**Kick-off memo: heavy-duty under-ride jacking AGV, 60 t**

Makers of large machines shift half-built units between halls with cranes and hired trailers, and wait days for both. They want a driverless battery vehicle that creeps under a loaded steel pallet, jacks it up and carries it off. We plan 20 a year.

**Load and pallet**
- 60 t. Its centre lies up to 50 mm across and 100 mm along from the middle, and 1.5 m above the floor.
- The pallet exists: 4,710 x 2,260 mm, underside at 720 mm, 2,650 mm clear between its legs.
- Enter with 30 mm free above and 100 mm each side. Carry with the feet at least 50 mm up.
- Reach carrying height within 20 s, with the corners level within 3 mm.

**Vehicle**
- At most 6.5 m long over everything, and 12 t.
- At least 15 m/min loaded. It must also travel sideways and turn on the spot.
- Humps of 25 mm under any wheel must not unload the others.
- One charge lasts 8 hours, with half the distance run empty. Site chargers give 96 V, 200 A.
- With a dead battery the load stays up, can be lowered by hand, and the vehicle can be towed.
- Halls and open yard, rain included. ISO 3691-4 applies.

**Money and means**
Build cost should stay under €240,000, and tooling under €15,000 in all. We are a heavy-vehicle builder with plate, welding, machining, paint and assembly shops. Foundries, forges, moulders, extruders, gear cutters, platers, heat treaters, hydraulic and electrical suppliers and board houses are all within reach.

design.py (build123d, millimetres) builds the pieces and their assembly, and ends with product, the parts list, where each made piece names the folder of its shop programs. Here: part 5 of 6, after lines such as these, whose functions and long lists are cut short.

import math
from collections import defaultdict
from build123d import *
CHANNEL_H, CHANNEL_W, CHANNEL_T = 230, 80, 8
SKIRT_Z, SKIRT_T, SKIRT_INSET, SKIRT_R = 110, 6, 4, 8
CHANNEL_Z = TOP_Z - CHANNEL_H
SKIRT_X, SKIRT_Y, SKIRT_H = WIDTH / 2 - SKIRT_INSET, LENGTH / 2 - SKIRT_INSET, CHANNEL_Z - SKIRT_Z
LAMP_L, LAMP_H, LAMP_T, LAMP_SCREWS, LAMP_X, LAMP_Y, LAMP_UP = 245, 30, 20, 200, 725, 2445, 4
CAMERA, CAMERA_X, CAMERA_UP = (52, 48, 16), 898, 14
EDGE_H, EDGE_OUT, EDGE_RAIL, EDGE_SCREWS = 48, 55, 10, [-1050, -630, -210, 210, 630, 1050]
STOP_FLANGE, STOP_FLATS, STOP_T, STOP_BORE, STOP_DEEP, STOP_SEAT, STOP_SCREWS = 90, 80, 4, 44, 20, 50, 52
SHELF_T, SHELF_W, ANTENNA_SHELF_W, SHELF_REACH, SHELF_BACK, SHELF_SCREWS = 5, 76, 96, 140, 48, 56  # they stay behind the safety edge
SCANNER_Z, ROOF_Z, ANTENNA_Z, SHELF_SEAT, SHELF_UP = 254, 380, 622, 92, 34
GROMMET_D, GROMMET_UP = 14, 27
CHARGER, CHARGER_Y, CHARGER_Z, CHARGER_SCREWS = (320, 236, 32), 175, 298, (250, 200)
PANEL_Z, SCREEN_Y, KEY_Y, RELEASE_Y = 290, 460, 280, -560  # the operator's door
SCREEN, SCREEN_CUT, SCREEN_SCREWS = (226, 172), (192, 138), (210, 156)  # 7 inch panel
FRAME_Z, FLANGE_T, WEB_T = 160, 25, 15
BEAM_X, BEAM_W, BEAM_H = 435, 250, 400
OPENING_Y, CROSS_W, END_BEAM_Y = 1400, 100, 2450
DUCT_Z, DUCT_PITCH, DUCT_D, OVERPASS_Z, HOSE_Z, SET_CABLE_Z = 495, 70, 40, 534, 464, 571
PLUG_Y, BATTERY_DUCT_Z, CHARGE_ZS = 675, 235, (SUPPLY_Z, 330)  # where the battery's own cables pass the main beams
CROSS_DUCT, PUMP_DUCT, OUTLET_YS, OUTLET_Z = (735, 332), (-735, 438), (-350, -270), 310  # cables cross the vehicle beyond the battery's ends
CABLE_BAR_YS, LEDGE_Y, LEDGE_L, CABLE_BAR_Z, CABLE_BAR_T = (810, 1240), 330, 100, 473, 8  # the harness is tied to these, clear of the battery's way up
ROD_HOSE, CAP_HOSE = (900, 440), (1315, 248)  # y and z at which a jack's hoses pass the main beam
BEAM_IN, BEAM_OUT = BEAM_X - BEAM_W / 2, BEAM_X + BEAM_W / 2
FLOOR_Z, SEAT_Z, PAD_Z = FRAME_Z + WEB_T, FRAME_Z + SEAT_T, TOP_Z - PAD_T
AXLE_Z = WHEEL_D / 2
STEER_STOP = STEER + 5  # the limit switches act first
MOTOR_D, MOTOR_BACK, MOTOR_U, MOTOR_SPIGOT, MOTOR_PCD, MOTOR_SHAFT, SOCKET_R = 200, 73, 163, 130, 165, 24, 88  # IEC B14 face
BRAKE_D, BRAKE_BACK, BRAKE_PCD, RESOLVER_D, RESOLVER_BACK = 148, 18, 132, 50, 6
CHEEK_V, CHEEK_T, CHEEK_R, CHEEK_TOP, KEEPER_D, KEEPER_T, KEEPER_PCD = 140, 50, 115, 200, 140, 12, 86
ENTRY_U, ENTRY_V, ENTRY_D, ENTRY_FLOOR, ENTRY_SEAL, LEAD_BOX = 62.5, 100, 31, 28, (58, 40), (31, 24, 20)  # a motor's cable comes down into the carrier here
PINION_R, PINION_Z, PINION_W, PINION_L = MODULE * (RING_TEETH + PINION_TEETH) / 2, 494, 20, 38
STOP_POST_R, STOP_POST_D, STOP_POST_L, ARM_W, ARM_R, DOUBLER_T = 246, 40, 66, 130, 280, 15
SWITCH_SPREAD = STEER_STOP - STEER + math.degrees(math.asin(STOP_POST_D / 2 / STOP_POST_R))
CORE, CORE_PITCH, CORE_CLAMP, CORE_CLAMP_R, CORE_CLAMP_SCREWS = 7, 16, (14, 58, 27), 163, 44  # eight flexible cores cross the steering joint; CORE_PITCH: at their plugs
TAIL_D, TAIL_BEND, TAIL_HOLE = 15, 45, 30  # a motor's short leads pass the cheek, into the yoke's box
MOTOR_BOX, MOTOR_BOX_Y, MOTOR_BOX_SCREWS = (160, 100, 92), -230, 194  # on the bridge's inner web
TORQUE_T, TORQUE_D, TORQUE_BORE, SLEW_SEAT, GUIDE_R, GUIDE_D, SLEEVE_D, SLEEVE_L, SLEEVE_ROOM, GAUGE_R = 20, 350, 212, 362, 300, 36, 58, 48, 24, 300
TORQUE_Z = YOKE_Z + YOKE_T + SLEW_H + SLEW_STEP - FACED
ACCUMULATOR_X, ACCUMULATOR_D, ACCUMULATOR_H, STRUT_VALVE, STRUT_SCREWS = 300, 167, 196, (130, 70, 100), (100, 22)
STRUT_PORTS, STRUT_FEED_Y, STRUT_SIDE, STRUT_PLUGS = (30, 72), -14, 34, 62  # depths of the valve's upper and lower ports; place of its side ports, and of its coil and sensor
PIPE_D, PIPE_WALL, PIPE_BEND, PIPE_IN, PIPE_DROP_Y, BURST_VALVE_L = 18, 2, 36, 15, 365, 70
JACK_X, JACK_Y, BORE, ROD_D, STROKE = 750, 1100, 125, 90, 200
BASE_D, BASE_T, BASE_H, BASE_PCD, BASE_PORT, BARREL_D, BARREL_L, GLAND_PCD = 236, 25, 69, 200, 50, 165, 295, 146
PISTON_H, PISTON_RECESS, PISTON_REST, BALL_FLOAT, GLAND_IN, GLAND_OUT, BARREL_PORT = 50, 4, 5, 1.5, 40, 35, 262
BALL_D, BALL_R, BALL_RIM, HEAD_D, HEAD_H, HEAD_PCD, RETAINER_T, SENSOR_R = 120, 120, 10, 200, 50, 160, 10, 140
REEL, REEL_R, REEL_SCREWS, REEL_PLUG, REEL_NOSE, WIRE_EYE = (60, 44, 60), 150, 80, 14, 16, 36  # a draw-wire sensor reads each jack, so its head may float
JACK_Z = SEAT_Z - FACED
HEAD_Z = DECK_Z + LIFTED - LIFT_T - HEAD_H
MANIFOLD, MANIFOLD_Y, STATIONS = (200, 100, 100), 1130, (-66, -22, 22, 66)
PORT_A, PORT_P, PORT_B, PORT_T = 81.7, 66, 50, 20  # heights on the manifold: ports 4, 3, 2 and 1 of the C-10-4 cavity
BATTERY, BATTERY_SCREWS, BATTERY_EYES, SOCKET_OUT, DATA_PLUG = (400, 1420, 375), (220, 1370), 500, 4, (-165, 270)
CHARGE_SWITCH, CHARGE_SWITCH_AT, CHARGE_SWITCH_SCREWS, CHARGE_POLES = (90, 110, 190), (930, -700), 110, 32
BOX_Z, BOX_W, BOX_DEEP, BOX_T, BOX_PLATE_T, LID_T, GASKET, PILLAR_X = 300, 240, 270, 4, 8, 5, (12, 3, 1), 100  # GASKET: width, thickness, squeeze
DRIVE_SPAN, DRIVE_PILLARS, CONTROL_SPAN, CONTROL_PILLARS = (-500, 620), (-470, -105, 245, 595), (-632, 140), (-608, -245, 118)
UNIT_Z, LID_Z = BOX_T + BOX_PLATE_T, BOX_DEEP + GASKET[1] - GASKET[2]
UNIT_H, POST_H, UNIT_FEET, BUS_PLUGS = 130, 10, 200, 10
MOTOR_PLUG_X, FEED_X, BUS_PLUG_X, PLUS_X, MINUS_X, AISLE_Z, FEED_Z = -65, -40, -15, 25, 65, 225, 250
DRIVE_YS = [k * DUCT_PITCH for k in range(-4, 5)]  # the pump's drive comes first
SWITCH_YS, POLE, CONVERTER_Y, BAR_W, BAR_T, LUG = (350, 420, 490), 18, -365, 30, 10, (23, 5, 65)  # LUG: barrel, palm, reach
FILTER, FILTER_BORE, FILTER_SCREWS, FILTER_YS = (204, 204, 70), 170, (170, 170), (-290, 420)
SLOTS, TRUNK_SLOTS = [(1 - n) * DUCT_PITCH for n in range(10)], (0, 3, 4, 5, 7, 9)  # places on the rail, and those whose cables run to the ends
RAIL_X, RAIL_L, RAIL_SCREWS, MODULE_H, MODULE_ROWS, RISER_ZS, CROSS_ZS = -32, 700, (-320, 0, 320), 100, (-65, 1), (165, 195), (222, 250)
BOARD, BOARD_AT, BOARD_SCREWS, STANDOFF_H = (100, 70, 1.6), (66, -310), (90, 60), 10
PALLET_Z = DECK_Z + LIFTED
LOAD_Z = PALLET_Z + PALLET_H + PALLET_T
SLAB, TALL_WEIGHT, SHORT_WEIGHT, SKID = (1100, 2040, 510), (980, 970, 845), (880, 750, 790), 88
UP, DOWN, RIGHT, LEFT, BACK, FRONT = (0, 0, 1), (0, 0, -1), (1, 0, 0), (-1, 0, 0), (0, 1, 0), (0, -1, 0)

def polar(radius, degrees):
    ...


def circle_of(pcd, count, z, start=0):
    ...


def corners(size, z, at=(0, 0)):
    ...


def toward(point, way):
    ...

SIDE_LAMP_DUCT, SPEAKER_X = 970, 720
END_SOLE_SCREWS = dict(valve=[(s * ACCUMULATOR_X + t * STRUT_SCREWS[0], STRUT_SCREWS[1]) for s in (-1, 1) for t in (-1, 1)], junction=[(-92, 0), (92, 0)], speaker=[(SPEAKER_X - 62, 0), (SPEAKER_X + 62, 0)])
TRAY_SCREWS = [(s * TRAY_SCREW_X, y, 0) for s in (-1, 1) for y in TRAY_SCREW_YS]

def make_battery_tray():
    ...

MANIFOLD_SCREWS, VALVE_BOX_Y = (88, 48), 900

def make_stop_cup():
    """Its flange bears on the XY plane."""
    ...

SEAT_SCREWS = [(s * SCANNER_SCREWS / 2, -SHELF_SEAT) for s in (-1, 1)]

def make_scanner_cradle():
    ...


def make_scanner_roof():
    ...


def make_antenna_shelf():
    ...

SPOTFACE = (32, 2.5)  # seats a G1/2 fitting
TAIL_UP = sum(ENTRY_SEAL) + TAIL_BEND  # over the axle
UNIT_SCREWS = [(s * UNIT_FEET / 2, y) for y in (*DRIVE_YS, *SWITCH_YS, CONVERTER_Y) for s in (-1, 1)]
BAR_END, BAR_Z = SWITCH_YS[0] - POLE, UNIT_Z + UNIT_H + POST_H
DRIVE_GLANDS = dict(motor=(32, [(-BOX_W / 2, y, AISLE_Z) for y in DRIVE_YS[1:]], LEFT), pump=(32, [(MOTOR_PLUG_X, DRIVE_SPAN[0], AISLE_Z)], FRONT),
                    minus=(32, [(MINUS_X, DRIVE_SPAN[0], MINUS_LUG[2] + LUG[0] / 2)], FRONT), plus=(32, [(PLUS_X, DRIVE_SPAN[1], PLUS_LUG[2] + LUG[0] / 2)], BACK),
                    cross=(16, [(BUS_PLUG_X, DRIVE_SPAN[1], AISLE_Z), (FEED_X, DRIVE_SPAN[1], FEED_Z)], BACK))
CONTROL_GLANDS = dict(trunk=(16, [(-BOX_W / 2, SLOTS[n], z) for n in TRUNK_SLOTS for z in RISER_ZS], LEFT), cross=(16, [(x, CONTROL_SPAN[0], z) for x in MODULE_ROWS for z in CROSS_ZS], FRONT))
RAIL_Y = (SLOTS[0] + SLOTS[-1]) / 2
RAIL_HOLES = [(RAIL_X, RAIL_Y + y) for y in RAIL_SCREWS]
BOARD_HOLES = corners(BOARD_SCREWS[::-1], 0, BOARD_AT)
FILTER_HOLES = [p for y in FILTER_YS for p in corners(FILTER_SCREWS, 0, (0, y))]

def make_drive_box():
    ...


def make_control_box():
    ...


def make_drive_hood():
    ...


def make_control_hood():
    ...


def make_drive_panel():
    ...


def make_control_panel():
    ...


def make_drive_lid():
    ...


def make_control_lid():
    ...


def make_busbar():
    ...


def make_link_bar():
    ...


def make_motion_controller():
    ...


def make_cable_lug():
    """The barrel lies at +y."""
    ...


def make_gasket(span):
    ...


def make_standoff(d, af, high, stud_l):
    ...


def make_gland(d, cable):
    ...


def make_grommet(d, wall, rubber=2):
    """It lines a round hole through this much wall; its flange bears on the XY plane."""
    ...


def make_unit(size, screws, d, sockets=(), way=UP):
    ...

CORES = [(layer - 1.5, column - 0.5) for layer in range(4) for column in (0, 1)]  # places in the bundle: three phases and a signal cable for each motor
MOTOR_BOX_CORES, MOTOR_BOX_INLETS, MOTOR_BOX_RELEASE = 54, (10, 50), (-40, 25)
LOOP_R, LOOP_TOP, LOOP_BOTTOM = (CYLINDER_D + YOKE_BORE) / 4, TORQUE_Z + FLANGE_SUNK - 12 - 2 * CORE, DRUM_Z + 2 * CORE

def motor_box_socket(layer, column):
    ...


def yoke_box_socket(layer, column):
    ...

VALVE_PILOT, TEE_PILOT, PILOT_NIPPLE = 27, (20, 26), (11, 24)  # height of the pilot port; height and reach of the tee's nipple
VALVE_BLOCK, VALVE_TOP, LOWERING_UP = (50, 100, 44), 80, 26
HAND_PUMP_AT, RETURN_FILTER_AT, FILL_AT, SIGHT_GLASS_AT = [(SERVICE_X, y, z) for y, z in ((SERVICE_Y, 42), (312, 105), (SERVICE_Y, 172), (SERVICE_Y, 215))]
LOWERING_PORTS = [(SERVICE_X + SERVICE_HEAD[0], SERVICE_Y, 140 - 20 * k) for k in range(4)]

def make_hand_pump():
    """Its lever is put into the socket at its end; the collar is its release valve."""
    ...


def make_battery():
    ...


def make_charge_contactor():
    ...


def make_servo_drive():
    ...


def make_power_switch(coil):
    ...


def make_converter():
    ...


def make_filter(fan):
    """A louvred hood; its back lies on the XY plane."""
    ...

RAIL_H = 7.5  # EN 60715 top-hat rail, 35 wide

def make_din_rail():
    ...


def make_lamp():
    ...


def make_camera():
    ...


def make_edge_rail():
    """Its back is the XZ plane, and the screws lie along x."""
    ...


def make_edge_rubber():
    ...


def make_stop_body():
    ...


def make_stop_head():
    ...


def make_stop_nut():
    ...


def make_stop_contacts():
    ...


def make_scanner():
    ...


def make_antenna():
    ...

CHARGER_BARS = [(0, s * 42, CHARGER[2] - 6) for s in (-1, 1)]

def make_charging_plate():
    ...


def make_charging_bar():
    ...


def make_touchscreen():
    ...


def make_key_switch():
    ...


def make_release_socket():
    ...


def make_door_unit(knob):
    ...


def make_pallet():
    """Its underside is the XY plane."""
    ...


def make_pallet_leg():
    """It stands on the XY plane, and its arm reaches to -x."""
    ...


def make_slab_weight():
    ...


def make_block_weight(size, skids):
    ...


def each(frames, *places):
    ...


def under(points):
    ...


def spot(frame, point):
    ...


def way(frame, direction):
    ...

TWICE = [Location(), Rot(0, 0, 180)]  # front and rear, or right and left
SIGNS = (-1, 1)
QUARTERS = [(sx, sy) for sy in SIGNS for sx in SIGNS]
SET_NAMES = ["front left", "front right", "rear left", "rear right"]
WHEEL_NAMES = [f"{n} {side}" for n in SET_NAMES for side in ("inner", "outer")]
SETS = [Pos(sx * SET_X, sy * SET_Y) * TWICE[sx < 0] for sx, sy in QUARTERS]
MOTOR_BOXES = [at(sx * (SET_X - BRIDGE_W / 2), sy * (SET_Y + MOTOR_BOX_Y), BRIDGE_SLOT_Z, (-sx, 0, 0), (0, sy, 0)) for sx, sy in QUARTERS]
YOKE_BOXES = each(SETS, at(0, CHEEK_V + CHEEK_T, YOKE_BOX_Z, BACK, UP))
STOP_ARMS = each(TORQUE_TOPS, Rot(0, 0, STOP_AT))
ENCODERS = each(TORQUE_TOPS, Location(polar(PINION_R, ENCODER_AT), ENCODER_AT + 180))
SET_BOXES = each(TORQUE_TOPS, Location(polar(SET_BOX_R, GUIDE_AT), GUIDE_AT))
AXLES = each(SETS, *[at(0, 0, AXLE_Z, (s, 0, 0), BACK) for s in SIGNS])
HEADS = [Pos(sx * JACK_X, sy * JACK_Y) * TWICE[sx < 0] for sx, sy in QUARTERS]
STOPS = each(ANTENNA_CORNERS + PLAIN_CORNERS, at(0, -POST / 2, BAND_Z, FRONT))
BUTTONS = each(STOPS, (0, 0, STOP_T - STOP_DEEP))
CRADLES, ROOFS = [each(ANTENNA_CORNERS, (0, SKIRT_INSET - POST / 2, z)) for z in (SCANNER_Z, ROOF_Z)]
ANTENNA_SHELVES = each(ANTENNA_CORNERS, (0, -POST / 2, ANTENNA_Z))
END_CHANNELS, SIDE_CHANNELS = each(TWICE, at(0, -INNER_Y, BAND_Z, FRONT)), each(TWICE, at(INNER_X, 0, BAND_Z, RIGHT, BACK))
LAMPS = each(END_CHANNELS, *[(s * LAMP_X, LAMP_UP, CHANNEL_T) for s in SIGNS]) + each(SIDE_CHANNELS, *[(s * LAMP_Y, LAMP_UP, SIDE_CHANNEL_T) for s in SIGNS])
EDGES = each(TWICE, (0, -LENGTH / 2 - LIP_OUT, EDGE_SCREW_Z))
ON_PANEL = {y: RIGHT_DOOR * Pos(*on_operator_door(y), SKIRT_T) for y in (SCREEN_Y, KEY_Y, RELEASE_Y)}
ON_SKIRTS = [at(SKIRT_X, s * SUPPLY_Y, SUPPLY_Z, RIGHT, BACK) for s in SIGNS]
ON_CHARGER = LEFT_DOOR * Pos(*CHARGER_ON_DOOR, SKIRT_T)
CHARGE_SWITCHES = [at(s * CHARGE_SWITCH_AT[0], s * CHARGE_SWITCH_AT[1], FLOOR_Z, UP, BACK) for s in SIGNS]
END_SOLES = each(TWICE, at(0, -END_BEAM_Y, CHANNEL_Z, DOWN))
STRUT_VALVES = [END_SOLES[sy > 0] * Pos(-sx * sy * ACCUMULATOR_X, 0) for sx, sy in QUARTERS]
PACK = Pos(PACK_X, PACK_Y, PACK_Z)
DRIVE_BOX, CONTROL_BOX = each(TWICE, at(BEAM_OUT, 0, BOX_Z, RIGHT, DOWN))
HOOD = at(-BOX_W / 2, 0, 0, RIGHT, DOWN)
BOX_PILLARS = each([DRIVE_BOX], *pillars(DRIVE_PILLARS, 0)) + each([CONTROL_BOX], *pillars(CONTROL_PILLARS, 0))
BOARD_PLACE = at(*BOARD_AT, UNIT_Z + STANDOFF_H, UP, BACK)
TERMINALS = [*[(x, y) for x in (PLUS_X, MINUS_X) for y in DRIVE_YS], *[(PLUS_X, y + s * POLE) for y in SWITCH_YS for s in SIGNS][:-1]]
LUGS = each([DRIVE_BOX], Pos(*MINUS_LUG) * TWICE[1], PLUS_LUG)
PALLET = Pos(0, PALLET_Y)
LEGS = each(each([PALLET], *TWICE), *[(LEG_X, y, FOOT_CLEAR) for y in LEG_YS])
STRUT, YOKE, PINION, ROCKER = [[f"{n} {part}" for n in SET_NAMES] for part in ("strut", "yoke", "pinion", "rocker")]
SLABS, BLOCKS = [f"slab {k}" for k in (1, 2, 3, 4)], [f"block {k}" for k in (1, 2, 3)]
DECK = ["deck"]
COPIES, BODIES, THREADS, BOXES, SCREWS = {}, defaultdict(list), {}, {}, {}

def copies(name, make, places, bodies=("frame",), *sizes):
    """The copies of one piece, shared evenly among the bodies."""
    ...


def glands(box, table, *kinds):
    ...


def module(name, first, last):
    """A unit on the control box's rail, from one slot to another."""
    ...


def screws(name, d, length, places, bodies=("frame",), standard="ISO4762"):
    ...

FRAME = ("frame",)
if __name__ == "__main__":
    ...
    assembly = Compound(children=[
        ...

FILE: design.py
        *copies("Hand pump", make_hand_pump, [PACK * toward(HAND_PUMP_AT, LEFT)]),  # Hand pump

        *copies("Battery tray", make_battery_tray, [Pos(0, 0, FRAME_Z - WEB_T)]),  # Battery tray
        *screws("Tray screw", 12, 35, each([Pos(0, 0, FRAME_Z - WEB_T)], *under(TRAY_SCREWS))),  # Tray screw
        *copies("Battery", make_battery, [Pos(0, 0, FRAME_Z)]),  # Battery
        *screws("Battery screw", 12, 20, [Pos(*p) for p in corners(BATTERY_SCREWS, FRAME_Z + 8)]),  # Battery screw
        *copies("Charge contactor", make_charge_contactor, CHARGE_SWITCHES),  # Charge contactor
        *screws("Charge contactor screw", 8, 16, each(CHARGE_SWITCHES, *circle_of(CHARGE_SWITCH_SCREWS, 2, 4))),  # Charge contactor screw
        *copies("Drive box", make_drive_box, [DRIVE_BOX]),  # Drive box
        *copies("Control box", make_control_box, [CONTROL_BOX]),  # Control box
        *copies("Drive hood", make_drive_hood, [DRIVE_BOX * HOOD]),  # Drive hood
        *copies("Control hood", make_control_hood, [CONTROL_BOX * HOOD]),  # Control hood
        *copies("Drive panel", make_drive_panel, each([DRIVE_BOX], (0, 0, BOX_T))),  # Drive panel
        *copies("Control panel", make_control_panel, each([CONTROL_BOX], (0, 0, BOX_T))),  # Control panel
        *copies("Box pillar", make_standoff, each(BOX_PILLARS, (0, 0, UNIT_Z)), FRAME, 8, 14, LID_Z - UNIT_Z, 25),  # Box pillar
        *copies("Drive lid", make_drive_lid, each([DRIVE_BOX], (0, 0, LID_Z))),  # Drive lid
        *copies("Control lid", make_control_lid, each([CONTROL_BOX], (0, 0, LID_Z))),  # Control lid
        *copies("Drive gasket", make_gasket, each([DRIVE_BOX], (0, 0, LID_Z)), FRAME, DRIVE_SPAN),  # Drive gasket
        *copies("Control gasket", make_gasket, each([CONTROL_BOX], (0, 0, LID_Z)), FRAME, CONTROL_SPAN),  # Control gasket
        *screws("Lid screw", 8, 16, each(BOX_PILLARS, (0, 0, LID_Z + LID_T))),  # Lid screw
        *copies("Filter fan", make_filter, each([DRIVE_BOX], (0, FILTER_YS[0], LID_Z + LID_T)), FRAME, True),  # Filter fan
        *copies("Outlet filter", make_filter, each([DRIVE_BOX], (0, FILTER_YS[1], LID_Z + LID_T)), FRAME, False),  # Outlet filter
        *screws("Filter screw", 5, 12, each([DRIVE_BOX], *under([(x, y, LID_Z) for x, y, _ in FILTER_HOLES]))),  # Filter screw
        *copies("Motor gland", make_gland, glands(DRIVE_BOX, DRIVE_GLANDS, "motor"), FRAME, 32, 15),  # Motor gland
        *copies("Pump gland", make_gland, glands(DRIVE_BOX, DRIVE_GLANDS, "pump"), FRAME, 32, 19),  # Pump gland
        *copies("Battery gland", make_gland, glands(DRIVE_BOX, DRIVE_GLANDS, "minus", "plus"), FRAME, 32, 23),  # Battery gland
        *copies("Signal gland", make_gland, glands(DRIVE_BOX, DRIVE_GLANDS, "cross"), FRAME, 16, 8),  # Signal gland
        *copies("Trunk gland", make_gland, glands(CONTROL_BOX, CONTROL_GLANDS, "trunk", "cross"), FRAME, 16, 8),  # Trunk gland
        *copies("Pump drive", make_servo_drive, each([DRIVE_BOX], (0, DRIVE_YS[0], UNIT_Z))),  # Pump drive
        *copies("Servo drive", make_servo_drive, each([DRIVE_BOX], *[(0, y, UNIT_Z) for y in DRIVE_YS[1:]])),  # Servo drive
        *copies("Contactor", make_power_switch, each([DRIVE_BOX], *[(0, y, UNIT_Z) for y in SWITCH_YS[:2]]), FRAME, True),  # Contactor
        *copies("Main fuse", make_power_switch, each([DRIVE_BOX], (0, SWITCH_YS[2], UNIT_Z)), FRAME, False),  # Main fuse
        *copies("Converter", make_converter, each([DRIVE_BOX], (0, CONVERTER_Y, UNIT_Z))),  # Converter
        *screws("Unit screw", 5, 10, each([DRIVE_BOX], *[(x, y, UNIT_Z + 4) for x, y in UNIT_SCREWS])),  # Unit screw
        *copies("Busbar", make_busbar, each([DRIVE_BOX], (PLUS_X, 0, BAR_Z), Pos(MINUS_X, 0, BAR_Z) * TWICE[1])),  # Busbar
        *copies("Link bar", make_link_bar, each([DRIVE_BOX], *[(PLUS_X, y, BAR_Z) for y in SWITCH_YS[:2]])),  # Link bar
        *screws("Terminal screw", 8, 20, each([DRIVE_BOX], *[(x, y, BAR_Z + BAR_T) for x, y in TERMINALS])),  # Terminal screw
        *copies("Cable lug", make_cable_lug, LUGS),  # Cable lug
        *screws("Lug screw", 8, 25, each(LUGS, (0, 0, LUG[1]))),  # Lug screw
        *copies("DIN rail", make_din_rail, each([CONTROL_BOX], (RAIL_X, RAIL_Y, UNIT_Z))),  # DIN rail
        *screws("Rail screw", 5, 8, each([CONTROL_BOX], *[(x, y, UNIT_Z + 1) for x, y in RAIL_HOLES])),  # Rail screw
        *module("Safety controller", 0, 1),  # Safety controller
        *module("PLC", 2, 3),  # PLC
        *module("CAN hub", 4, 6),  # CAN hub
        *module("Ethernet switch", 7, 7),  # Ethernet switch
        *module("Navigation computer", 8, 8),  # Navigation computer
        *module("Radio", 9, 9),  # Radio
        *copies("Board standoff", make_standoff, each([CONTROL_BOX], *[(x, y, UNIT_Z) for x, y, _ in BOARD_HOLES]), FRAME, 3, 5.5, STANDOFF_H, 6),  # Board standoff
        *copies("Motion controller", make_motion_controller, [CONTROL_BOX * BOARD_PLACE]),  # Motion controller
        *screws("Board screw", 3, 6, each([CONTROL_BOX], *[(x, y, UNIT_Z + STANDOFF_H + BOARD[2]) for x, y, _ in BOARD_HOLES])),  # Board screw
        *copies("Junction box", make_unit, END_SOLES, FRAME, (164, 90, 80), 184, 8, [(16 * k, 45, z) for z, n in ((30, 4), (STRUT_PLUGS, 3)) for k in range(-n, n + 1)], BACK),  # Junction box
        *copies("Speaker", make_unit, each(END_SOLES, (SPEAKER_X, 0)), FRAME, (104, 90, 70), 124, 8),  # Speaker
        *screws("Hanger screw", 8, 20, each(END_SOLES, *[(x, y, 4) for x, y in END_SOLE_SCREWS["junction"] + END_SOLE_SCREWS["speaker"]])),  # Hanger screw

        *copies("Lamp", make_lamp, LAMPS),  # Lamp
        *screws("Lamp screw", 5, 20, each(LAMPS, *circle_of(LAMP_SCREWS, 2, LAMP_T - 8))),  # Lamp screw
        *copies("Camera", make_camera, each(END_CHANNELS, (CAMERA_X, CAMERA_UP, CHANNEL_T))),  # Camera
        *screws("Camera screw", 5, 16, each(END_CHANNELS, *under([(CAMERA_X + s * 18, CAMERA_UP, 0) for s in SIGNS]))),  # Camera screw
        *copies("Edge rail", make_edge_rail, EDGES),  # Edge rail
        *copies("Edge rubber", make_edge_rubber, EDGES),  # Edge rubber
        *screws("Edge screw", 6, 16, each(EDGES, *[toward((x, SKIRT_T, 0), BACK) for x in EDGE_SCREWS])),  # Edge screw
        *copies("Stop cup", make_stop_cup, STOPS),  # Stop cup
        *screws("Stop cup screw", 4, 10, each(STOPS, *corners((STOP_SCREWS, STOP_SCREWS), STOP_T)), FRAME, "ISO7380"),  # Stop cup screw
        *copies("Stop button body", make_stop_body, BUTTONS),  # Stop button body
        *copies("Stop button head", make_stop_head, BUTTONS),  # Stop button head
        *copies("Stop button nut", make_stop_nut, BUTTONS),  # Stop button nut
        *copies("Stop button contacts", make_stop_contacts, BUTTONS),  # Stop button contacts
        *copies("Scanner cradle", make_scanner_cradle, CRADLES),  # Scanner cradle
        *copies("Scanner roof", make_scanner_roof, ROOFS),  # Scanner roof
        *copies("Antenna shelf", make_antenna_shelf, ANTENNA_SHELVES),  # Antenna shelf

        *screws("Shelf screw", 6, 12, each(CRADLES + ROOFS + ANTENNA_SHELVES, *[toward((s * SHELF_SCREWS / 2, -SHELF_T, SHELF_UP), FRONT) for s in SIGNS]), FRAME, "ISO7380"),  # Shelf screw
        *copies("Grommet", make_grommet, each(CRADLES + ANTENNA_SHELVES, toward((0, -SHELF_T, GROMMET_UP), FRONT)), FRAME, GROMMET_D, SHELF_T + SKIRT_T, 3),  # Grommet
        *copies("Scanner", make_scanner, each(CRADLES, (0, -SHELF_SEAT, SHELF_T))),  # Scanner
        *copies("Antenna", make_antenna, each(ANTENNA_SHELVES, (0, -SHELF_SEAT, SHELF_T))),  # Antenna
        *screws("Seat screw", 4, 12, each(CRADLES + ANTENNA_SHELVES, *under([(x, y, 0) for x, y in SEAT_SCREWS]))),  # Seat screw
        *copies("Charging plate", make_charging_plate, [ON_CHARGER]),  # Charging plate
        *copies("Minus bar", make_charging_bar, each([ON_CHARGER], CHARGER_BARS[0])),  # Minus bar
        *copies("Plus bar", make_charging_bar, each([ON_CHARGER], CHARGER_BARS[1])),  # Plus bar
        *screws("Charger screw", 6, 25, each([ON_CHARGER], *corners(CHARGER_SCREWS, CHARGER[2] - 14))),  # Charger screw
        *copies("Touchscreen", make_touchscreen, [ON_PANEL[SCREEN_Y]]),  # Touchscreen
        *screws("Screen screw", 4, 12, each([ON_PANEL[SCREEN_Y]], *corners(SCREEN_SCREWS, 5)), FRAME, "ISO7380"),  # Screen screw
        *copies("Key switch", make_key_switch, [ON_PANEL[KEY_Y]]),  # Key switch
        *copies("Release socket", make_release_socket, [ON_PANEL[RELEASE_Y]]),  # Release socket
        *copies("Charging socket", make_door_unit, ON_SKIRTS[:1], FRAME, False),  # Charging socket
        *copies("Isolator", make_door_unit, ON_SKIRTS[1:], FRAME, True),  # Isolator
        *screws("Panel screw", 6, 12, each(ON_SKIRTS, *corners((80, 80), 5)), FRAME, "ISO7380"),  # Panel screw

        *copies("Pallet", make_pallet, each([PALLET], (0, 0, PALLET_Z)), ["pallet"]),  # Pallet
        *copies("Pallet leg", make_pallet_leg, LEGS, ["pallet"]),  # Pallet leg
        *copies("Slab weight", make_slab_weight, [Pos(x, y + k * (SLAB[1] + 75), LOAD_Z) * TWICE[k] for x, y in ((-640, -920), (710, -780)) for k in (0, 1)], SLABS),  # Slab weight
        *copies("Tall weight", make_block_weight, [Pos(-675, -315, LOAD_Z + SLAB[2])], BLOCKS[:1], TALL_WEIGHT, [(-300, 320), (300, 320)]),  # Tall weight
        *copies("Short weight", make_block_weight, [Pos(x, y, LOAD_Z + SLAB[2]) for x, y in ((585, -325), (-580, 1325))], BLOCKS[1:], SHORT_WEIGHT, [(0, SHORT_WEIGHT[0] - 16)]),  # Short weight
    ])

    STEEL, MILD, C45, ALLOY, ALU = "structural steel S355", "mild steel S235", "steel C45", "alloy steel 42CrMo4", "aluminium 6061-T6"
    WHITE, BLACK, GREY, RED, YELLOW = "#ecebe4 paint", "#1b1b1d paint", "dark grey paint", "#b01828 paint", "#e6bb1c paint"
    HULL = ["Main sole", "Main flange", "Main web", "Pump web", "Main diaphragm", "Cross flange", "Cross web", "Cross diaphragm", "End sole", "End web", "End diaphragm", "Bay wall", "Cell floor",
            "Outrigger", "Drive floor", "Control floor", "Jack seat", "Jack web", "Knee sole", "Bridge sole", "Bridge web", "Wheel pad", "Side channel", "End channel", "Corner post", "Antenna post",
            "Pocket back", "Tow plate", "Tow tie", "Tow lug", "Cable bar", "Cable ledge", "Passage panel", "Bridge panel", "Outer panel", "End closer"]
    SKIN = ["End wall", "Lip", "Lip cap", "Long skirt", "Short skirt", "Panel skirt", "Door post", "Pocket hood", "Pocket floor", "Checker deck", "Deck strip"]
    LIFTING_DECK = ["Lift plate", "Deck post", "Lift rail", "Lift rib", "Lift stringer", "Lift tie"]
    MOTOR = "flat permanent-magnet servo motor 96 V 4 kW 1500 rpm, 200 x 90, IEC B14"
    BRAKE = "spring-applied brake 32 N m 24 V"
    REDUCER = "three-stage planetary hub reducer 104:1, 5000 N m"
    BEARING = "taper roller bearing 30216, 80 x 140 x 28.25"
    WHEEL_UNIT = "polyurethane drive wheel 440 x 220 on a steel core, 11 t"
    SLEWING_RING = "sealed crossed-roller slewing ring 260 x 445 x 45, 176 teeth of module 2.5"
    STEERING_ENCODER = "absolute multiturn CANopen encoder 24 V, 36 mm, shaft 10"
    SAFETY_EDGE = "pressure-sensitive safety edge 24 V, 2240 mm, on its aluminium rail"
    STOP_BUTTON = "emergency stop button 22 mm, 30 mm head, twist release, 2 NC"
    CHARGING_PLATE = "charging contact plate 96 V 200 A with a docking sensor"
    LEGGED_PALLET = "welded steel pallet 4710 x 2260 on six legs"

    def made(material, finish, names, **more):
        return {name: dict(folder=name.lower().replace(" ", "_"), material=material, finish=finish, threads=THREADS[name], **more) for name in names}

    def bought(name, what, material, finish, grams, **more):
        return {name: dict(bought=what, material=material, finish=finish, grams=grams, threads=THREADS[name], **more)}

    def named(name, unit=0, units=1):
        count = len(COPIES[name]) // units
        return [f"{name}-{k + 1}" for k in range(unit * count, (unit + 1) * count)]

    def place_of(copy):
        name, number = copy.rsplit("-", 1)
        return COPIES[name][int(number) - 1]

    def extent(copy):
        box = BOXES[copy.rsplit("-", 1)[0]]
        ends = [spot(place_of(copy), (x, y, z)) for x in (box.min.X, box.max.X) for y in (box.min.Y, box.max.Y) for z in (box.min.Z, box.max.Z)]
        return [(min(axis), max(axis)) for axis in zip(*ends)]

    def seams(name, *others, how="weld"):
        """Joins each copy of a piece to those of the others that it touches."""
        boxes = {copy: extent(copy) for kind in (name, *others) for copy in named(kind)}
        shared = lambda a, b: sorted(min(p[1], q[1]) - max(p[0], q[0]) for p, q in zip(boxes[a], boxes[b]))
        return [[a, b, how] for a in named(name) for kind in others for b in named(kind) if (kind != name or a < b) and shared(a, b)[0] > -0.3 and shared(a, b)[1] > 2]

    def fit(names, unit=0, units=1, out=UP, travel=600, then=None, world=False):
        """Steps that bring copies in, each against its own direction out; then: the way on from there, in the vehicle's axes."""
        steps = []
        for name in names.split(", "):
            ways = defaultdict(list)
            for copy in named(name, unit, units):
                ways[out if world else way(place_of(copy), out)].append(copy)
            steps += [{"put": put, "path": [[travel * v for v in w], then]} if then else {"put": put, "from": w, "travel": travel} for w, put in ways.items()]
        return steps

    def drop(names, unit=0, units=1, out=UP, travel=900):
        return fit(names, unit, units, out, travel, world=True)

    def put(copies, out=UP, travel=900):
        return [{"put": copies, "from": out, "travel": travel}]

    def aside(name, steps, out=UP, travel=900):
        return [{"group": name, "steps": steps}, *put([f"@{name}"], out, travel)]

    def curl(name, k):
        """A guide band or a spiral back-up ring is wound into its groove."""
        return [{"put": [copy], "in_place": "wound"} for copy in named(name, k, 4)]

    def bench(name, steps):
        return [{"group": name, "steps": steps}]

    def frame_steps():
        steps = put(["Main sole-1"]) + drop("Cell floor") + put(["Main sole-2"]) + drop("Main diaphragm, Main web, Pump web, Main flange")
        steps += drop("Bay wall, Cable bar, Cable ledge, Drive floor, Control floor, Outrigger, Jack seat, Jack web")
        for end, out in enumerate((FRONT, BACK)):
            sole, top, end_top = named("Cross flange", end, 2)
            cross = drop("Cross web", end, 2) + put([sole], DOWN) + put([top]) + drop("Cross diaphragm", end, 2, out)
            beam = drop("End web", end, 2) + drop("End sole", end, 2, DOWN) + put([end_top]) + drop("End diaphragm, End closer", end, 2, out)
            steps += aside(f"cross beam {end + 1}", cross, out) + drop("Bridge web, Passage panel, Bridge panel, Outer panel", end, 2, out, 1200)
            steps += drop("Knee sole, Bridge sole", end, 2, DOWN) + drop("Wheel pad", end, 2) + aside(f"end beam {end + 1}", beam, out)
        steps += fit("Side channel") + drop("Corner post, Antenna post, Tow tie") + fit("End channel, Tow plate") + fit("Tow lug", out=FRONT)
        for end in (0, 1):
            wall = fit("End wall", end, 2) + drop("Pocket hood, Pocket floor, Pocket back, Lip", end, 2, DOWN) + drop("Lip cap", end, 2, DOWN)
            steps += aside(f"end wall {end + 1}", wall, DOWN)
        return steps + drop("Long skirt, Short skirt, Panel skirt, Door post", out=DOWN) + drop("Checker deck, Deck strip, Deck coaming")

    def wheel_end_steps(k):
        share = dict(unit=k, units=8)
        (inner_cup, outer_cup), (inner_cone, outer_cone) = named("Bearing cup", k, 8), named("Bearing cone", k, 8)
        out, back = way(AXLES[k], UP), way(AXLES[k], DOWN)
        steps = fit("Spindle", **share) + fit("Sun seal", out=DOWN, **share) + put([f"Motor {part}-{k + 1}" for part in ("case", "stator", "rotor")], back) + fit("Motor screw", **share)
        steps += put([f"Brake magnet-{k + 1}", f"Brake disc-{k + 1}"], back) + fit("Brake screw", **share) + fit("Motor encoder", out=DOWN, **share) + fit("Motor encoder screw", **share)
        hub = fit("Hub", **share) + put([inner_cup, inner_cone], back) + fit("Hub seal", out=DOWN, **share) + fit("Bearing spacer", **share) + put([outer_cup, outer_cone], out)
        return bench(f"{WHEEL_NAMES[k]} spindle", steps) + bench(f"{WHEEL_NAMES[k]} hub", hub)

    def wheel_set_steps(k):
        name, share = SET_NAMES[k], dict(unit=k, units=4)
        strut = fit("Spring cylinder", **share) + drop("Plunger seal", **share) + curl("Plunger band", k) + drop("Plunger wiper", **share)
        strut += aside(f"{name} plunger", fit("Plunger", **share) + curl("Head band", k), DOWN) + aside(f"{name} cap", fit("Cylinder cap", **share) + curl("Cap back-up ring", k) + fit("Cap O-ring", **share), DOWN)
        strut += fit("Mount flange, Plunger screw, Pipe nipple, Pipe union", **share)
        plate = fit("Torque plate, Stop doubler, Stop post", **share) + put([f"Steering encoder-{k + 1}", f"Encoder shaft-{k + 1}"]) + fit("Steering encoder screw", **share)
        plate += fit("Encoder pinion", out=DOWN, **share) + fit("Pinion screw", travel=40, then=(0, 0, -100), **share) + fit("Guide sleeve", out=DOWN, **share)
        plate += fit("Limit switch, Stroke sensor, Set box, Set box screw, Core clamp, Core clamp screw", **share)
        yoke = fit("Yoke ring", **share) + drop("Yoke cheek, Lock arm", out=DOWN, **share) + aside(f"{name} lock", fit("Lock bolt", **share) + drop("Lock nut", **share), DOWN)
        yoke += fit("Cheek sleeve", **share) + put([f"Slewing inner ring-{k + 1}", f"Slewing gear ring-{k + 1}"]) + fit("Gear ring screw", **share)
        yoke += aside(f"{name} torque plate", plate) + fit("Inner ring screw", **share)
        steps = fit("Motor box, Motor box screw", travel=120, then=(0, 0, -700), **share)
        steps += aside(f"{name} strut", strut, DOWN) + fit("Mount bolt", travel=900, **share) + aside(f"{name} yoke", yoke, DOWN) + drop("Flange screw, Guide shaft", out=DOWN, **share)
        steps += aside(f"{name} drum", fit("Drum floor, Cable drum, Drum clamp, Drum clamp screw", **share), DOWN) + fit("Drum screw", **share)
        axle = fit("Carrier tube, Trunnion boss, Rocker bush, Drain plug", **share)
        for w in (2 * k, 2 * k + 1):
            out, end = way(AXLES[w], UP), dict(unit=w, units=8)
            axle += wheel_end_steps(w) + put([f"@{WHEEL_NAMES[w]} spindle"], out) + fit("Spindle screw", **end) + put([f"@{WHEEL_NAMES[w]} hub"], out) + fit("Bearing nut, Reducer O-ring", **end)
            axle += put([f"Reducer {part}-{w + 1}" for part in ("housing", "carrier", "sun")], out) + fit("Reducer screw, Oil plug", **end)
            axle += put([f"Wheel core-{w + 1}", f"Wheel tread-{w + 1}"], out) + fit("Wheel bolt", **end)
        steps += aside(f"{name} axle", axle + fit("Cable seal", **share), DOWN)
        steps += drop("Thrust washer", out=DOWN, **share) + fit("Rocker dowel, Rocker pin, Keeper screw, Grease nipple, Yoke box, Yoke box screw", travel=120, then=(0, 0, -600), **share)
        return steps + fit("Strut pipe", travel=PIPE_IN + 2, then=(0, 0, -700), **share)

    def jack_steps(k):
        name, share = SET_NAMES[k], dict(unit=k, units=4)
        piston = fit("Jack piston, Piston O-ring, Jack rod, Piston screw", **share) + fit("Piston seal", out=DOWN, **share) + curl("Piston band", k)
        gland = fit("Jack gland", **share) + drop("Rod seal, Rod wiper", **share) + curl("Rod band", k) + curl("Gland back-up ring", k) + fit("Gland O-ring", out=DOWN, **share)
        jack = fit("Jack base, Jack barrel", **share) + aside(f"{name} piston", piston) + aside(f"{name} gland", gland) + fit("Gland screw, Holding valve, Pilot fitting, Jack fitting", **share)
        steps = aside(f"{name} cylinder", jack) + fit("Jack screw, Lift sensor, Lift sensor screw", **share) + aside(f"{name} retainer", fit("Jack retainer, Wire eye", **share))
        return steps + fit("Jack ball, Saddle screw, Jack pad, Retainer screw", **share)

    def box_steps():
        """Each panel is wired on the bench, and goes in by the door."""
        drives = fit("Drive panel, Pump drive, Servo drive, Contactor, Main fuse, Converter, Unit screw, Busbar, Link bar, Terminal screw")
        controls = fit("Control panel, DIN rail, Rail screw, Safety controller, PLC, CAN hub, Ethernet switch, Navigation computer, Radio, Board standoff, Motion controller, Board screw")
        drive_lid = fit("Drive lid, Filter fan, Outlet filter, Filter screw") + fit("Drive gasket", out=DOWN)
        steps = aside("drive box", fit("Drive box") + drop("Drive hood") + fit("Motor gland, Pump gland, Battery gland, Signal gland"))
        steps += aside("control box", fit("Control box") + drop("Control hood") + fit("Trunk gland"))
        steps += aside("drive panel", drives, RIGHT) + aside("control panel", controls, LEFT) + fit("Box pillar, Cable lug, Lug screw")
        return steps + aside("drive lid", drive_lid, RIGHT) + aside("control lid", fit("Control lid") + fit("Control gasket", out=DOWN), LEFT) + fit("Lid screw")

    def supply_steps():
        steps = [step for k, copy in enumerate(named("Web grommet")) for step in put([copy], (FRONT, BACK)[k in (1, 2)], 250)]
        steps += fit("Cable duct, Hose duct", travel=BEAM_W + LEDGE_L + 20, then=(0, 0, 600)) + fit("Bridge grommet", travel=CROSS_W + 20, then=(0, 0, -700))
        for copy in named("Lamp grommet"):
            x, y, _ = place_of(copy).position
            steps += [{"put": [copy], "path": [[0, math.copysign(60, y), 0], [-x / 3, 0, 0], [0, 0, -700]]}]
        for end in (0, 1):
            steps += aside(f"manifold {end + 1}", fit("Manifold, Way plug, Cartridge valve, Trim valve, Work fitting, Supply fitting, Port plug", end, 2))
        for k in range(4):
            steps += bench(f"{SET_NAMES[k]} valve", fit("Strut valve, Feed fitting, Feed plug, Pressure sensor", k, 4) + fit(("Burst valve", "Link plug")[k % 2], k // 2, 2))
            steps += [{"put": [f"@{SET_NAMES[k]} valve"], "path": [way(STRUT_VALVES[k], (0, PIPE_IN + 5, 0)), [0, 0, -700]]}]
        steps += fit("Manifold screw, Valve controller, Valve controller screw, Accumulator screw, Accumulator, Junction box, Speaker, Hanger screw, Pack buffer", travel=700)
        steps += aside("power pack", fit("Power pack, Pump fitting")) + fit("Pack screw, Hand pump, Fill coupling, Return filter")
        return steps + drop("Charge contactor, Charge contactor screw") + drop("Battery tray, Tray screw", out=DOWN) + drop("Battery, Battery screw")

    def fitting_steps():
        steps = fit("Lamp, Lamp screw, Camera") + fit("Camera screw", travel=40, then=(0, 0, -900))
        for end, out in enumerate((FRONT, BACK)):
            steps += put([f"Edge rail-{end + 1}", f"Edge rubber-{end + 1}"], out)
        steps += fit("Edge screw", travel=40, then=(0, 0, -600))
        for k in range(4):
            button = fit("Stop cup", k, 4) + put([f"Stop button body-{k + 1}", f"Stop button head-{k + 1}"], way(STOPS[k], UP)) + fit("Stop button nut, Stop button contacts", k, 4, DOWN)
            steps += aside(f"stop button {k + 1}", button, way(STOPS[k], UP))
        steps += fit("Stop cup screw")
        steps += fit("Scanner cradle, Scanner roof, Antenna shelf", out=FRONT) + fit("Shelf screw, Grommet") + fit("Scanner, Antenna", out=FRONT)
        for k in range(4):
            steps += fit("Seat screw", k, 4, travel=30, then=way(CRADLES[k % 2], (0, -300, 0)))
        steps += fit("Wheel door, Operator door, Charging door, Door screw") + put(["Charging plate-1", "Minus bar-1", "Plus bar-1"], LEFT)
        return steps + fit("Charger screw, Touchscreen, Screen screw, Key switch, Release socket, Charging socket, Isolator, Panel screw, Tow pin")

    def deck_steps():
        deck = put(["Lift plate-1"]) + put(["Lift plate-2"]) + drop("Deck post, Lift rail, Lift rib, Lift stringer, Lift tie, Side strip, End strip", out=DOWN)
        pallet = drop("Pallet") + fit("Pallet leg", out=RIGHT)
        return drop("Slide shim, Slide pad") + fit("Slide screw", travel=40, then=(0, 0, 300)) + aside("lifting deck", deck) + fit("Deck screw") + aside("pallet", pallet, UP, 1200) + drop("Slab weight, Tall weight, Short weight", travel=1200)

    def axis(name, kind, on, moves, frame, direction, limits=None, **more):
        return dict(name=name, type=kind, on=on, moves=moves, at=spot(frame, (0, 0, 0)), axis=direction, **({"range": limits} if limits else {}), **more)

    def every(count, entries):
        return [entry for k in range(count) for entry in entries(k)]

    POWER, SIGNAL, OIL = "#d8661a rubber", "dark grey rubber", "black rubber"
    MOTOR_CABLE, PUMP_CABLE, BATTERY_CABLE, CHARGE_CABLE, TRUNK, LEAD, HOSE, PILOT_HOSE, LINK_HOSE, MICRO_HOSE, DRAW_WIRE = 15, 19, 23, 14, 8, 5, 16, 10, 24, 5, 1
    PLUG_Z, SHIFT = UNIT_Z + UNIT_H + 8, (900, 1300)  # plugs in the drive box; between these y the lanes leave the battery's sides for the middle

    def run(d, *corners, bend=4):
        """(body, point, direction) from corner to corner, with bends of so many diameters. A corner is a point of the frame, or (body, point)."""
        bodies, points = zip(*[(c[0], Vector(c[1])) if isinstance(c[0], str) else ("frame", Vector(c)) for c in corners])
        ways = [(b - a).normalized() for a, b in zip(points, points[1:])]
        through = [(bodies[0], points[0], ways[0])]
        for body, point, before, after in zip(bodies[1:], points[1:], ways, ways[1:]):
            reach = bend * d * math.tan(math.radians(before.get_angle(after)) / 2)
            through += [(body, point - before * reach, before), (body, point + after * reach, after)]
        return through + [(bodies[-1], points[-1], ways[-1])]

    def lay(d, finish, *corners, bend=4, then=()):
        """A cable along such a run; then: the way on from there."""
        return {"d": d, "finish": finish, "through": [[body, [round(v, 2) for v in p], [round(v, 4) for v in w]] for body, p, w in (*run(d, *corners, bend=bend), *then)]}

    def on(frame, *points, body="frame"):
        return [(body, spot(frame, p)) for p in points]

    def from_module(slot, row, high):
        x, y = MODULE_ROWS[row], SLOTS[slot]
        return [spot(CONTROL_BOX, (x, y, z)) for z in (UNIT_Z + RAIL_H + MODULE_H + 8, high)]

    def control_lane(slot, sy):
        """Out at the box's top, through the duct and along the battery: row 0 to the front, row 1 over it to the rear. Gives the corners so far, and the lane's x and z in the middle."""
        row, rank = sy > 0, TRUNK_SLOTS[::-sy].index(slot)
        start, z = from_module(slot, row, RISER_ZS[row]), DUCT_Z + 18 * row - 9
        (riser, y, _), side, x = start[-1], 34 - BEAM_IN + 12 * rank, 15 * rank - 130
        return [*start, (riser, y, z), (side, y, z), (side, sy * SHIFT[0], z), (x, sy * SHIFT[1], z)], x, z

    def on_motor_box(k, x, y):
        return spot(MOTOR_BOXES[k], (x, y, MOTOR_BOX[2] + 8))

    def motor_cables(k):
        """The fixed hybrid cables from a set's two drives to its motor box, and the motors' own leads from the yoke's box."""
        (sx, sy), cables = QUARTERS[k], []
        for far, side in enumerate(SIGNS):
            rank, inlet = far if sx > 0 else 3 - far, on_motor_box(k, MOTOR_BOX_INLETS[far], 0)
            y, beside, lane = DRIVE_YS[1:][::-sy][rank], BEAM_IN - 46 - 16.5 * rank, 120 - 20 * rank
            plug = on(DRIVE_BOX, (MOTOR_PLUG_X, y, PLUG_Z + 4), (MOTOR_PLUG_X, y, AISLE_Z), (BOX_Z - DUCT_Z, y, AISLE_Z))
            cables += [lay(MOTOR_CABLE, POWER, *plug, (beside, y, DUCT_Z), (beside, sy * SHIFT[0], DUCT_Z), (lane, sy * SHIFT[1], DUCT_Z), (lane, sy * 1520, DUCT_Z), (lane, sy * 1650, inlet[2]), (lane, *inlet[1:]), inlet, bend=3),
                       lay(TAIL_D, POWER, *on(SETS[k], (side * ENTRY_U, CHEEK_V + CHEEK_T, AXLE_Z + TAIL_UP), body=YOKE[k]),
                           *on(SETS[k], *[(side * ENTRY_U, ENTRY_V, AXLE_Z + z) for z in (TAIL_UP, LEAD_BOX[1] / 2)], body=ROCKER[k]), bend=TAIL_BEND / TAIL_D)]
        return cables

    def steering_loop(k):
        """The wearing part, plugged in at both ends: eight cores in a braided sleeve. They are clamped on the torque plate, go down the cylinder's notch and round it,
        fold back onto the drum's floor and run out to the yoke's box. The fold's spring holds the upper leg up between fixed walls; it rolls half as far as the set turns, at 7.6 to 10.6 diameters."""
        (sx, sy), cables, half, settled = QUARTERS[k], [], (LOOP_TOP - LOOP_BOTTOM) / 2, 240
        point = lambda body, p, w: (body, spot(SETS[k], p), way(SETS[k], w))
        fold, knee = settled + STEER_STOP / 2, SET_CABLE_Z - 4.6 * CORE  # neither leg runs out at full lock
        for layer, column in CORES:
            r, up, high, bend = LOOP_R + column * CORE, layer * CORE, SET_CABLE_Z - column * CORE, (5.5 - layer) * CORE
            circling = lambda body, height, turn, *angles: [point(body, (*polar(r, a), height), (*polar(1, a + 90 * turn), 0)) for a in angles]
            along, across, deep = motor_box_socket(-sx * sy * layer, sx * sy * column)
            start, slot = spot(MOTOR_BOXES[k], (along + 8, across, deep)), spot(SETS[k], (0, -up, 0))[1]
            level, beside, out = yoke_box_socket(layer, column)
            loop = circling(STRUT[k], knee - bend, 1, 180 + math.degrees((up + bend) / r)) + circling(STRUT[k], LOOP_TOP + up, 1, settled, (settled + fold) / 2, fold)
            loop += [point(STRUT[k], (*polar(r, fold + math.degrees((half + up) / r)), LOOP_BOTTOM + half), DOWN)] + circling(YOKE[k], LOOP_BOTTOM - up, -1, fold, 270, 240, 210)
            loop += run(CORE, *on(SETS[k], (-r, 0, LOOP_BOTTOM - up), (-r, 132, LOOP_BOTTOM - up), body=YOKE[k]), *on(YOKE_BOXES[k], (level, -r - 8 - 3 * column, out), (level, beside - 8, out), body=YOKE[k]))
            cables.append(lay(CORE, POWER, start, (start[0], slot, start[2]), *on(SETS[k], (-200, -up, high), (-r, -up, high), (-r, -up, knee), body=STRUT[k]), then=loop))
        return cables

    def release_cables(end):
        """From the release socket past the drives to the relays in both motor boxes of one end."""
        sy, (along, across) = SIGNS[end], MOTOR_BOX_RELEASE
        (_, left), (inlet, right) = [sorted((on_motor_box(k, along, s * across) for s in SIGNS), key=lambda p: p[2]) for k in (2 * end, 2 * end + 1)]
        door, duct, lane = PANEL_Z + 5 * sy, (20 - PLUG_Y, CHARGE_ZS[1] + 5 * sy), 270 + 5 * sy
        return [lay(TRUNK, POWER, (SKIRT_X - 40, RELEASE_Y, door), (900, RELEASE_Y, door), (800, *duct), (lane, *duct), (lane, duct[0], HOSE_Z), (lane, sy * SHIFT[0], HOSE_Z),
                    (138, sy * SHIFT[1], HOSE_Z), (138, sy * 1540, HOSE_Z), (138, *inlet[1:]), inlet), lay(TRUNK, POWER, right, left)]

    def motor_leads(k):
        motor, socket, body = AXLES[k] * Rot(0, 0, -45), -SOCKET_R - 3, ROCKER[k // 2]
        return [lay(LEAD, SIGNAL, *on(motor, (socket, 3, MOTOR_BACK - 4), (socket, 3, 45), (-BRAKE_D / 2, 3, 34), body=body)),
                lay(LEAD, SIGNAL, *on(motor, (socket, -3, MOTOR_BACK - 4), (socket, -3, BRAKE_BACK - 7), (-RESOLVER_D / 2, -3, BRAKE_BACK - 7), body=body))]

    def set_leads(k):
        (sx, sy), top = QUARTERS[k], TORQUE_Z + TORQUE_T
        start, x, z = control_lane(4 if sx == sy else 5, sy)
        strut = lambda height, *points: on(SETS[k], *[(*p, top + height) for p in points], body=STRUT[k])
        box = lambda along, side, height: on(SET_BOXES[k], (along, 60 * side, height), (along, 20 * side, height), body=STRUT[k])
        arm = lambda *points: on(STOP_ARMS[k], *points, body=STRUT[k])
        sensor = lambda r, body_r, out: on(ENCODERS[k], (PINION_R - r, body_r, 14), (PINION_R - r, out, 14), body=STRUT[k])
        y, (reach, beside) = spot(SETS[k], (0, 2 * CORE + TRUNK, 0))[1], polar(STOP_POST_R, SWITCH_SPREAD)
        return [lay(TRUNK, SIGNAL, *start, (x, sy * 1540, z), (x, sy * 1720, OVERPASS_Z), (x, y, OVERPASS_Z), (sx * 180, y, OVERPASS_Z), (sx * 280, y, SET_CABLE_Z - 6),
                    *strut(18, (-160, 40), (-70, 150), (0, 170)), *box(-18, 1, 18)),
                lay(LEAD, SIGNAL, *sensor(PINION_R, 18, 62), *box(4, 1, 14)),
                lay(LEAD, SIGNAL, *sensor(GAUGE_R, 9, 44), *strut(14, (60, 243)), *box(24, 1, 14)),
                lay(LEAD, SIGNAL, *arm((reach, -beside - 6, 10), (reach, -90, 10), (165, -90, 20), (165, 90, 20), (120, 172, 10)), *box(-18, -1, 10)),
                lay(LEAD, SIGNAL, *arm((reach, beside + 6, 10), (reach, 120, 10), (140, 194, 10)), *box(4, -1, 10))]

    def corner_hoses(k):
        """Both sides of a jack, the pilot that opens its holding valve, the strut valve's feed and tank line, the jack's sensor with its wire, and the hand pump's line."""
        sx, sy = QUARTERS[k]
        place = lambda *points: [(sx * x, sy * y, z) for x, y, z in points]
        tip, a, b, t, port = MANIFOLD[1] / 2 + 30, FLOOR_Z + PORT_A, FLOOR_Z + PORT_B, FLOOR_Z + PORT_T, BARREL_D / 2 - SPOTFACE[1]
        (cap_y, cap_z), (rod_y, rod_z), rod_port, plug = CAP_HOSE, ROD_HOSE, JACK_Z + BASE_H + BARREL_PORT, JACK_X - REEL_R - REEL_PLUG
        (inner, outer), (feed, drain), side = STATIONS[2:], [CHANNEL_Z - depth for depth in STRUT_PORTS], END_BEAM_Y + STRUT_FEED_Y
        to_strut = lambda z: [(inner, 2150, z), (138, 2330, z), (138, side, z), (ACCUMULATOR_X - STRUT_VALVE[0] / 2 - 30, side, z)]
        tee, valve, beside = JACK_Y - port - TEE_PILOT[0], JACK_Y + port + VALVE_PILOT, JACK_X + BARREL_D / 2 + 22
        (x, y, z), duct, lane, over = spot(PACK, LOWERING_PORTS[k]), (OUTLET_YS[1] + 23, OUTLET_Z + 12 - 8 * k), 5 * sx - 280, cap_z + LOWERING_UP
        floor = [(lane, sy * 1040, FLOOR_Z + 10), *place((-lane, 1040, FLOOR_Z + 10)) * (sx > 0)]
        return [lay(HOSE, OIL, *place((outer, MANIFOLD_Y + tip, a), (outer, cap_y, a), (JACK_X, cap_y, cap_z), (JACK_X, JACK_Y + port + 66, cap_z))),
                lay(HOSE, OIL, *place((outer, MANIFOLD_Y - tip, b), (outer, 990, b), (150, rod_y, rod_z), (620, rod_y, rod_z), (JACK_X, rod_y, rod_port), (JACK_X, JACK_Y - port - 30, rod_port))),
                lay(PILOT_HOSE, OIL, *place((JACK_X, tee, rod_port - TEE_PILOT[1]), (JACK_X, tee, 420), (beside, tee, 420), (beside, valve, 400), (JACK_X, valve, 400), (JACK_X, valve, cap_z + VALVE_TOP + PILOT_NIPPLE[1]))),
                lay(HOSE, OIL, *place((inner, MANIFOLD_Y + tip, a), (inner, 1260, a), (inner, 1350, feed), *to_strut(feed))),
                lay(HOSE, OIL, *place((inner, MANIFOLD_Y + tip, t), (inner, 1280, t), (inner, 1380, drain), *to_strut(drain))),
                lay(LEAD, SIGNAL, *place((30, VALVE_BOX_Y - 24, FLOOR_Z + 58), (30, VALVE_BOX_Y - 24, rod_z), (plug, VALVE_BOX_Y - 24, rod_z), (plug, VALVE_BOX_Y - 24, 320), (plug, JACK_Y, 320), (plug, JACK_Y, SEAT_Z + REEL[2] + 8))),
                lay(DRAW_WIRE, "steel", *on(HEADS[k], (-SENSOR_R, 0, SEAT_Z + REEL[2] + REEL_NOSE)), *on(HEADS[k], (-SENSOR_R, 0, HEAD_Z - RETAINER_T - WIRE_EYE), body=DECK[0])),
                lay(MICRO_HOSE, OIL, (x + 16, y, z), (-780, y, z), (-590, *duct), (lane, *duct), (lane, duct[0] * (sy < 0), HOSE_Z), (lane, sy * 950, HOSE_Z), *floor,
                    *place((-lane, cap_y, over), (JACK_X, cap_y, over), (JACK_X, JACK_Y + port + 66, over)))]

    def link_hose():
        """It joins the two left struts, so that the vehicle stands on three points and every wheel keeps its load."""
        z = CHANNEL_Z - STRUT_PORTS[1]
        half = [(-ACCUMULATOR_X, END_BEAM_Y - STRUT_VALVE[1] / 2 - BURST_VALVE_L, z), (-ACCUMULATOR_X, 2290, z), (-110, 2170, z), (-110, 1330, z), (-215, 1000, CABLE_BAR_Z - LINK_HOSE / 2)]
        return lay(LINK_HOSE, OIL, *[(x, -y, z) for x, y, z in half], *half[::-1])
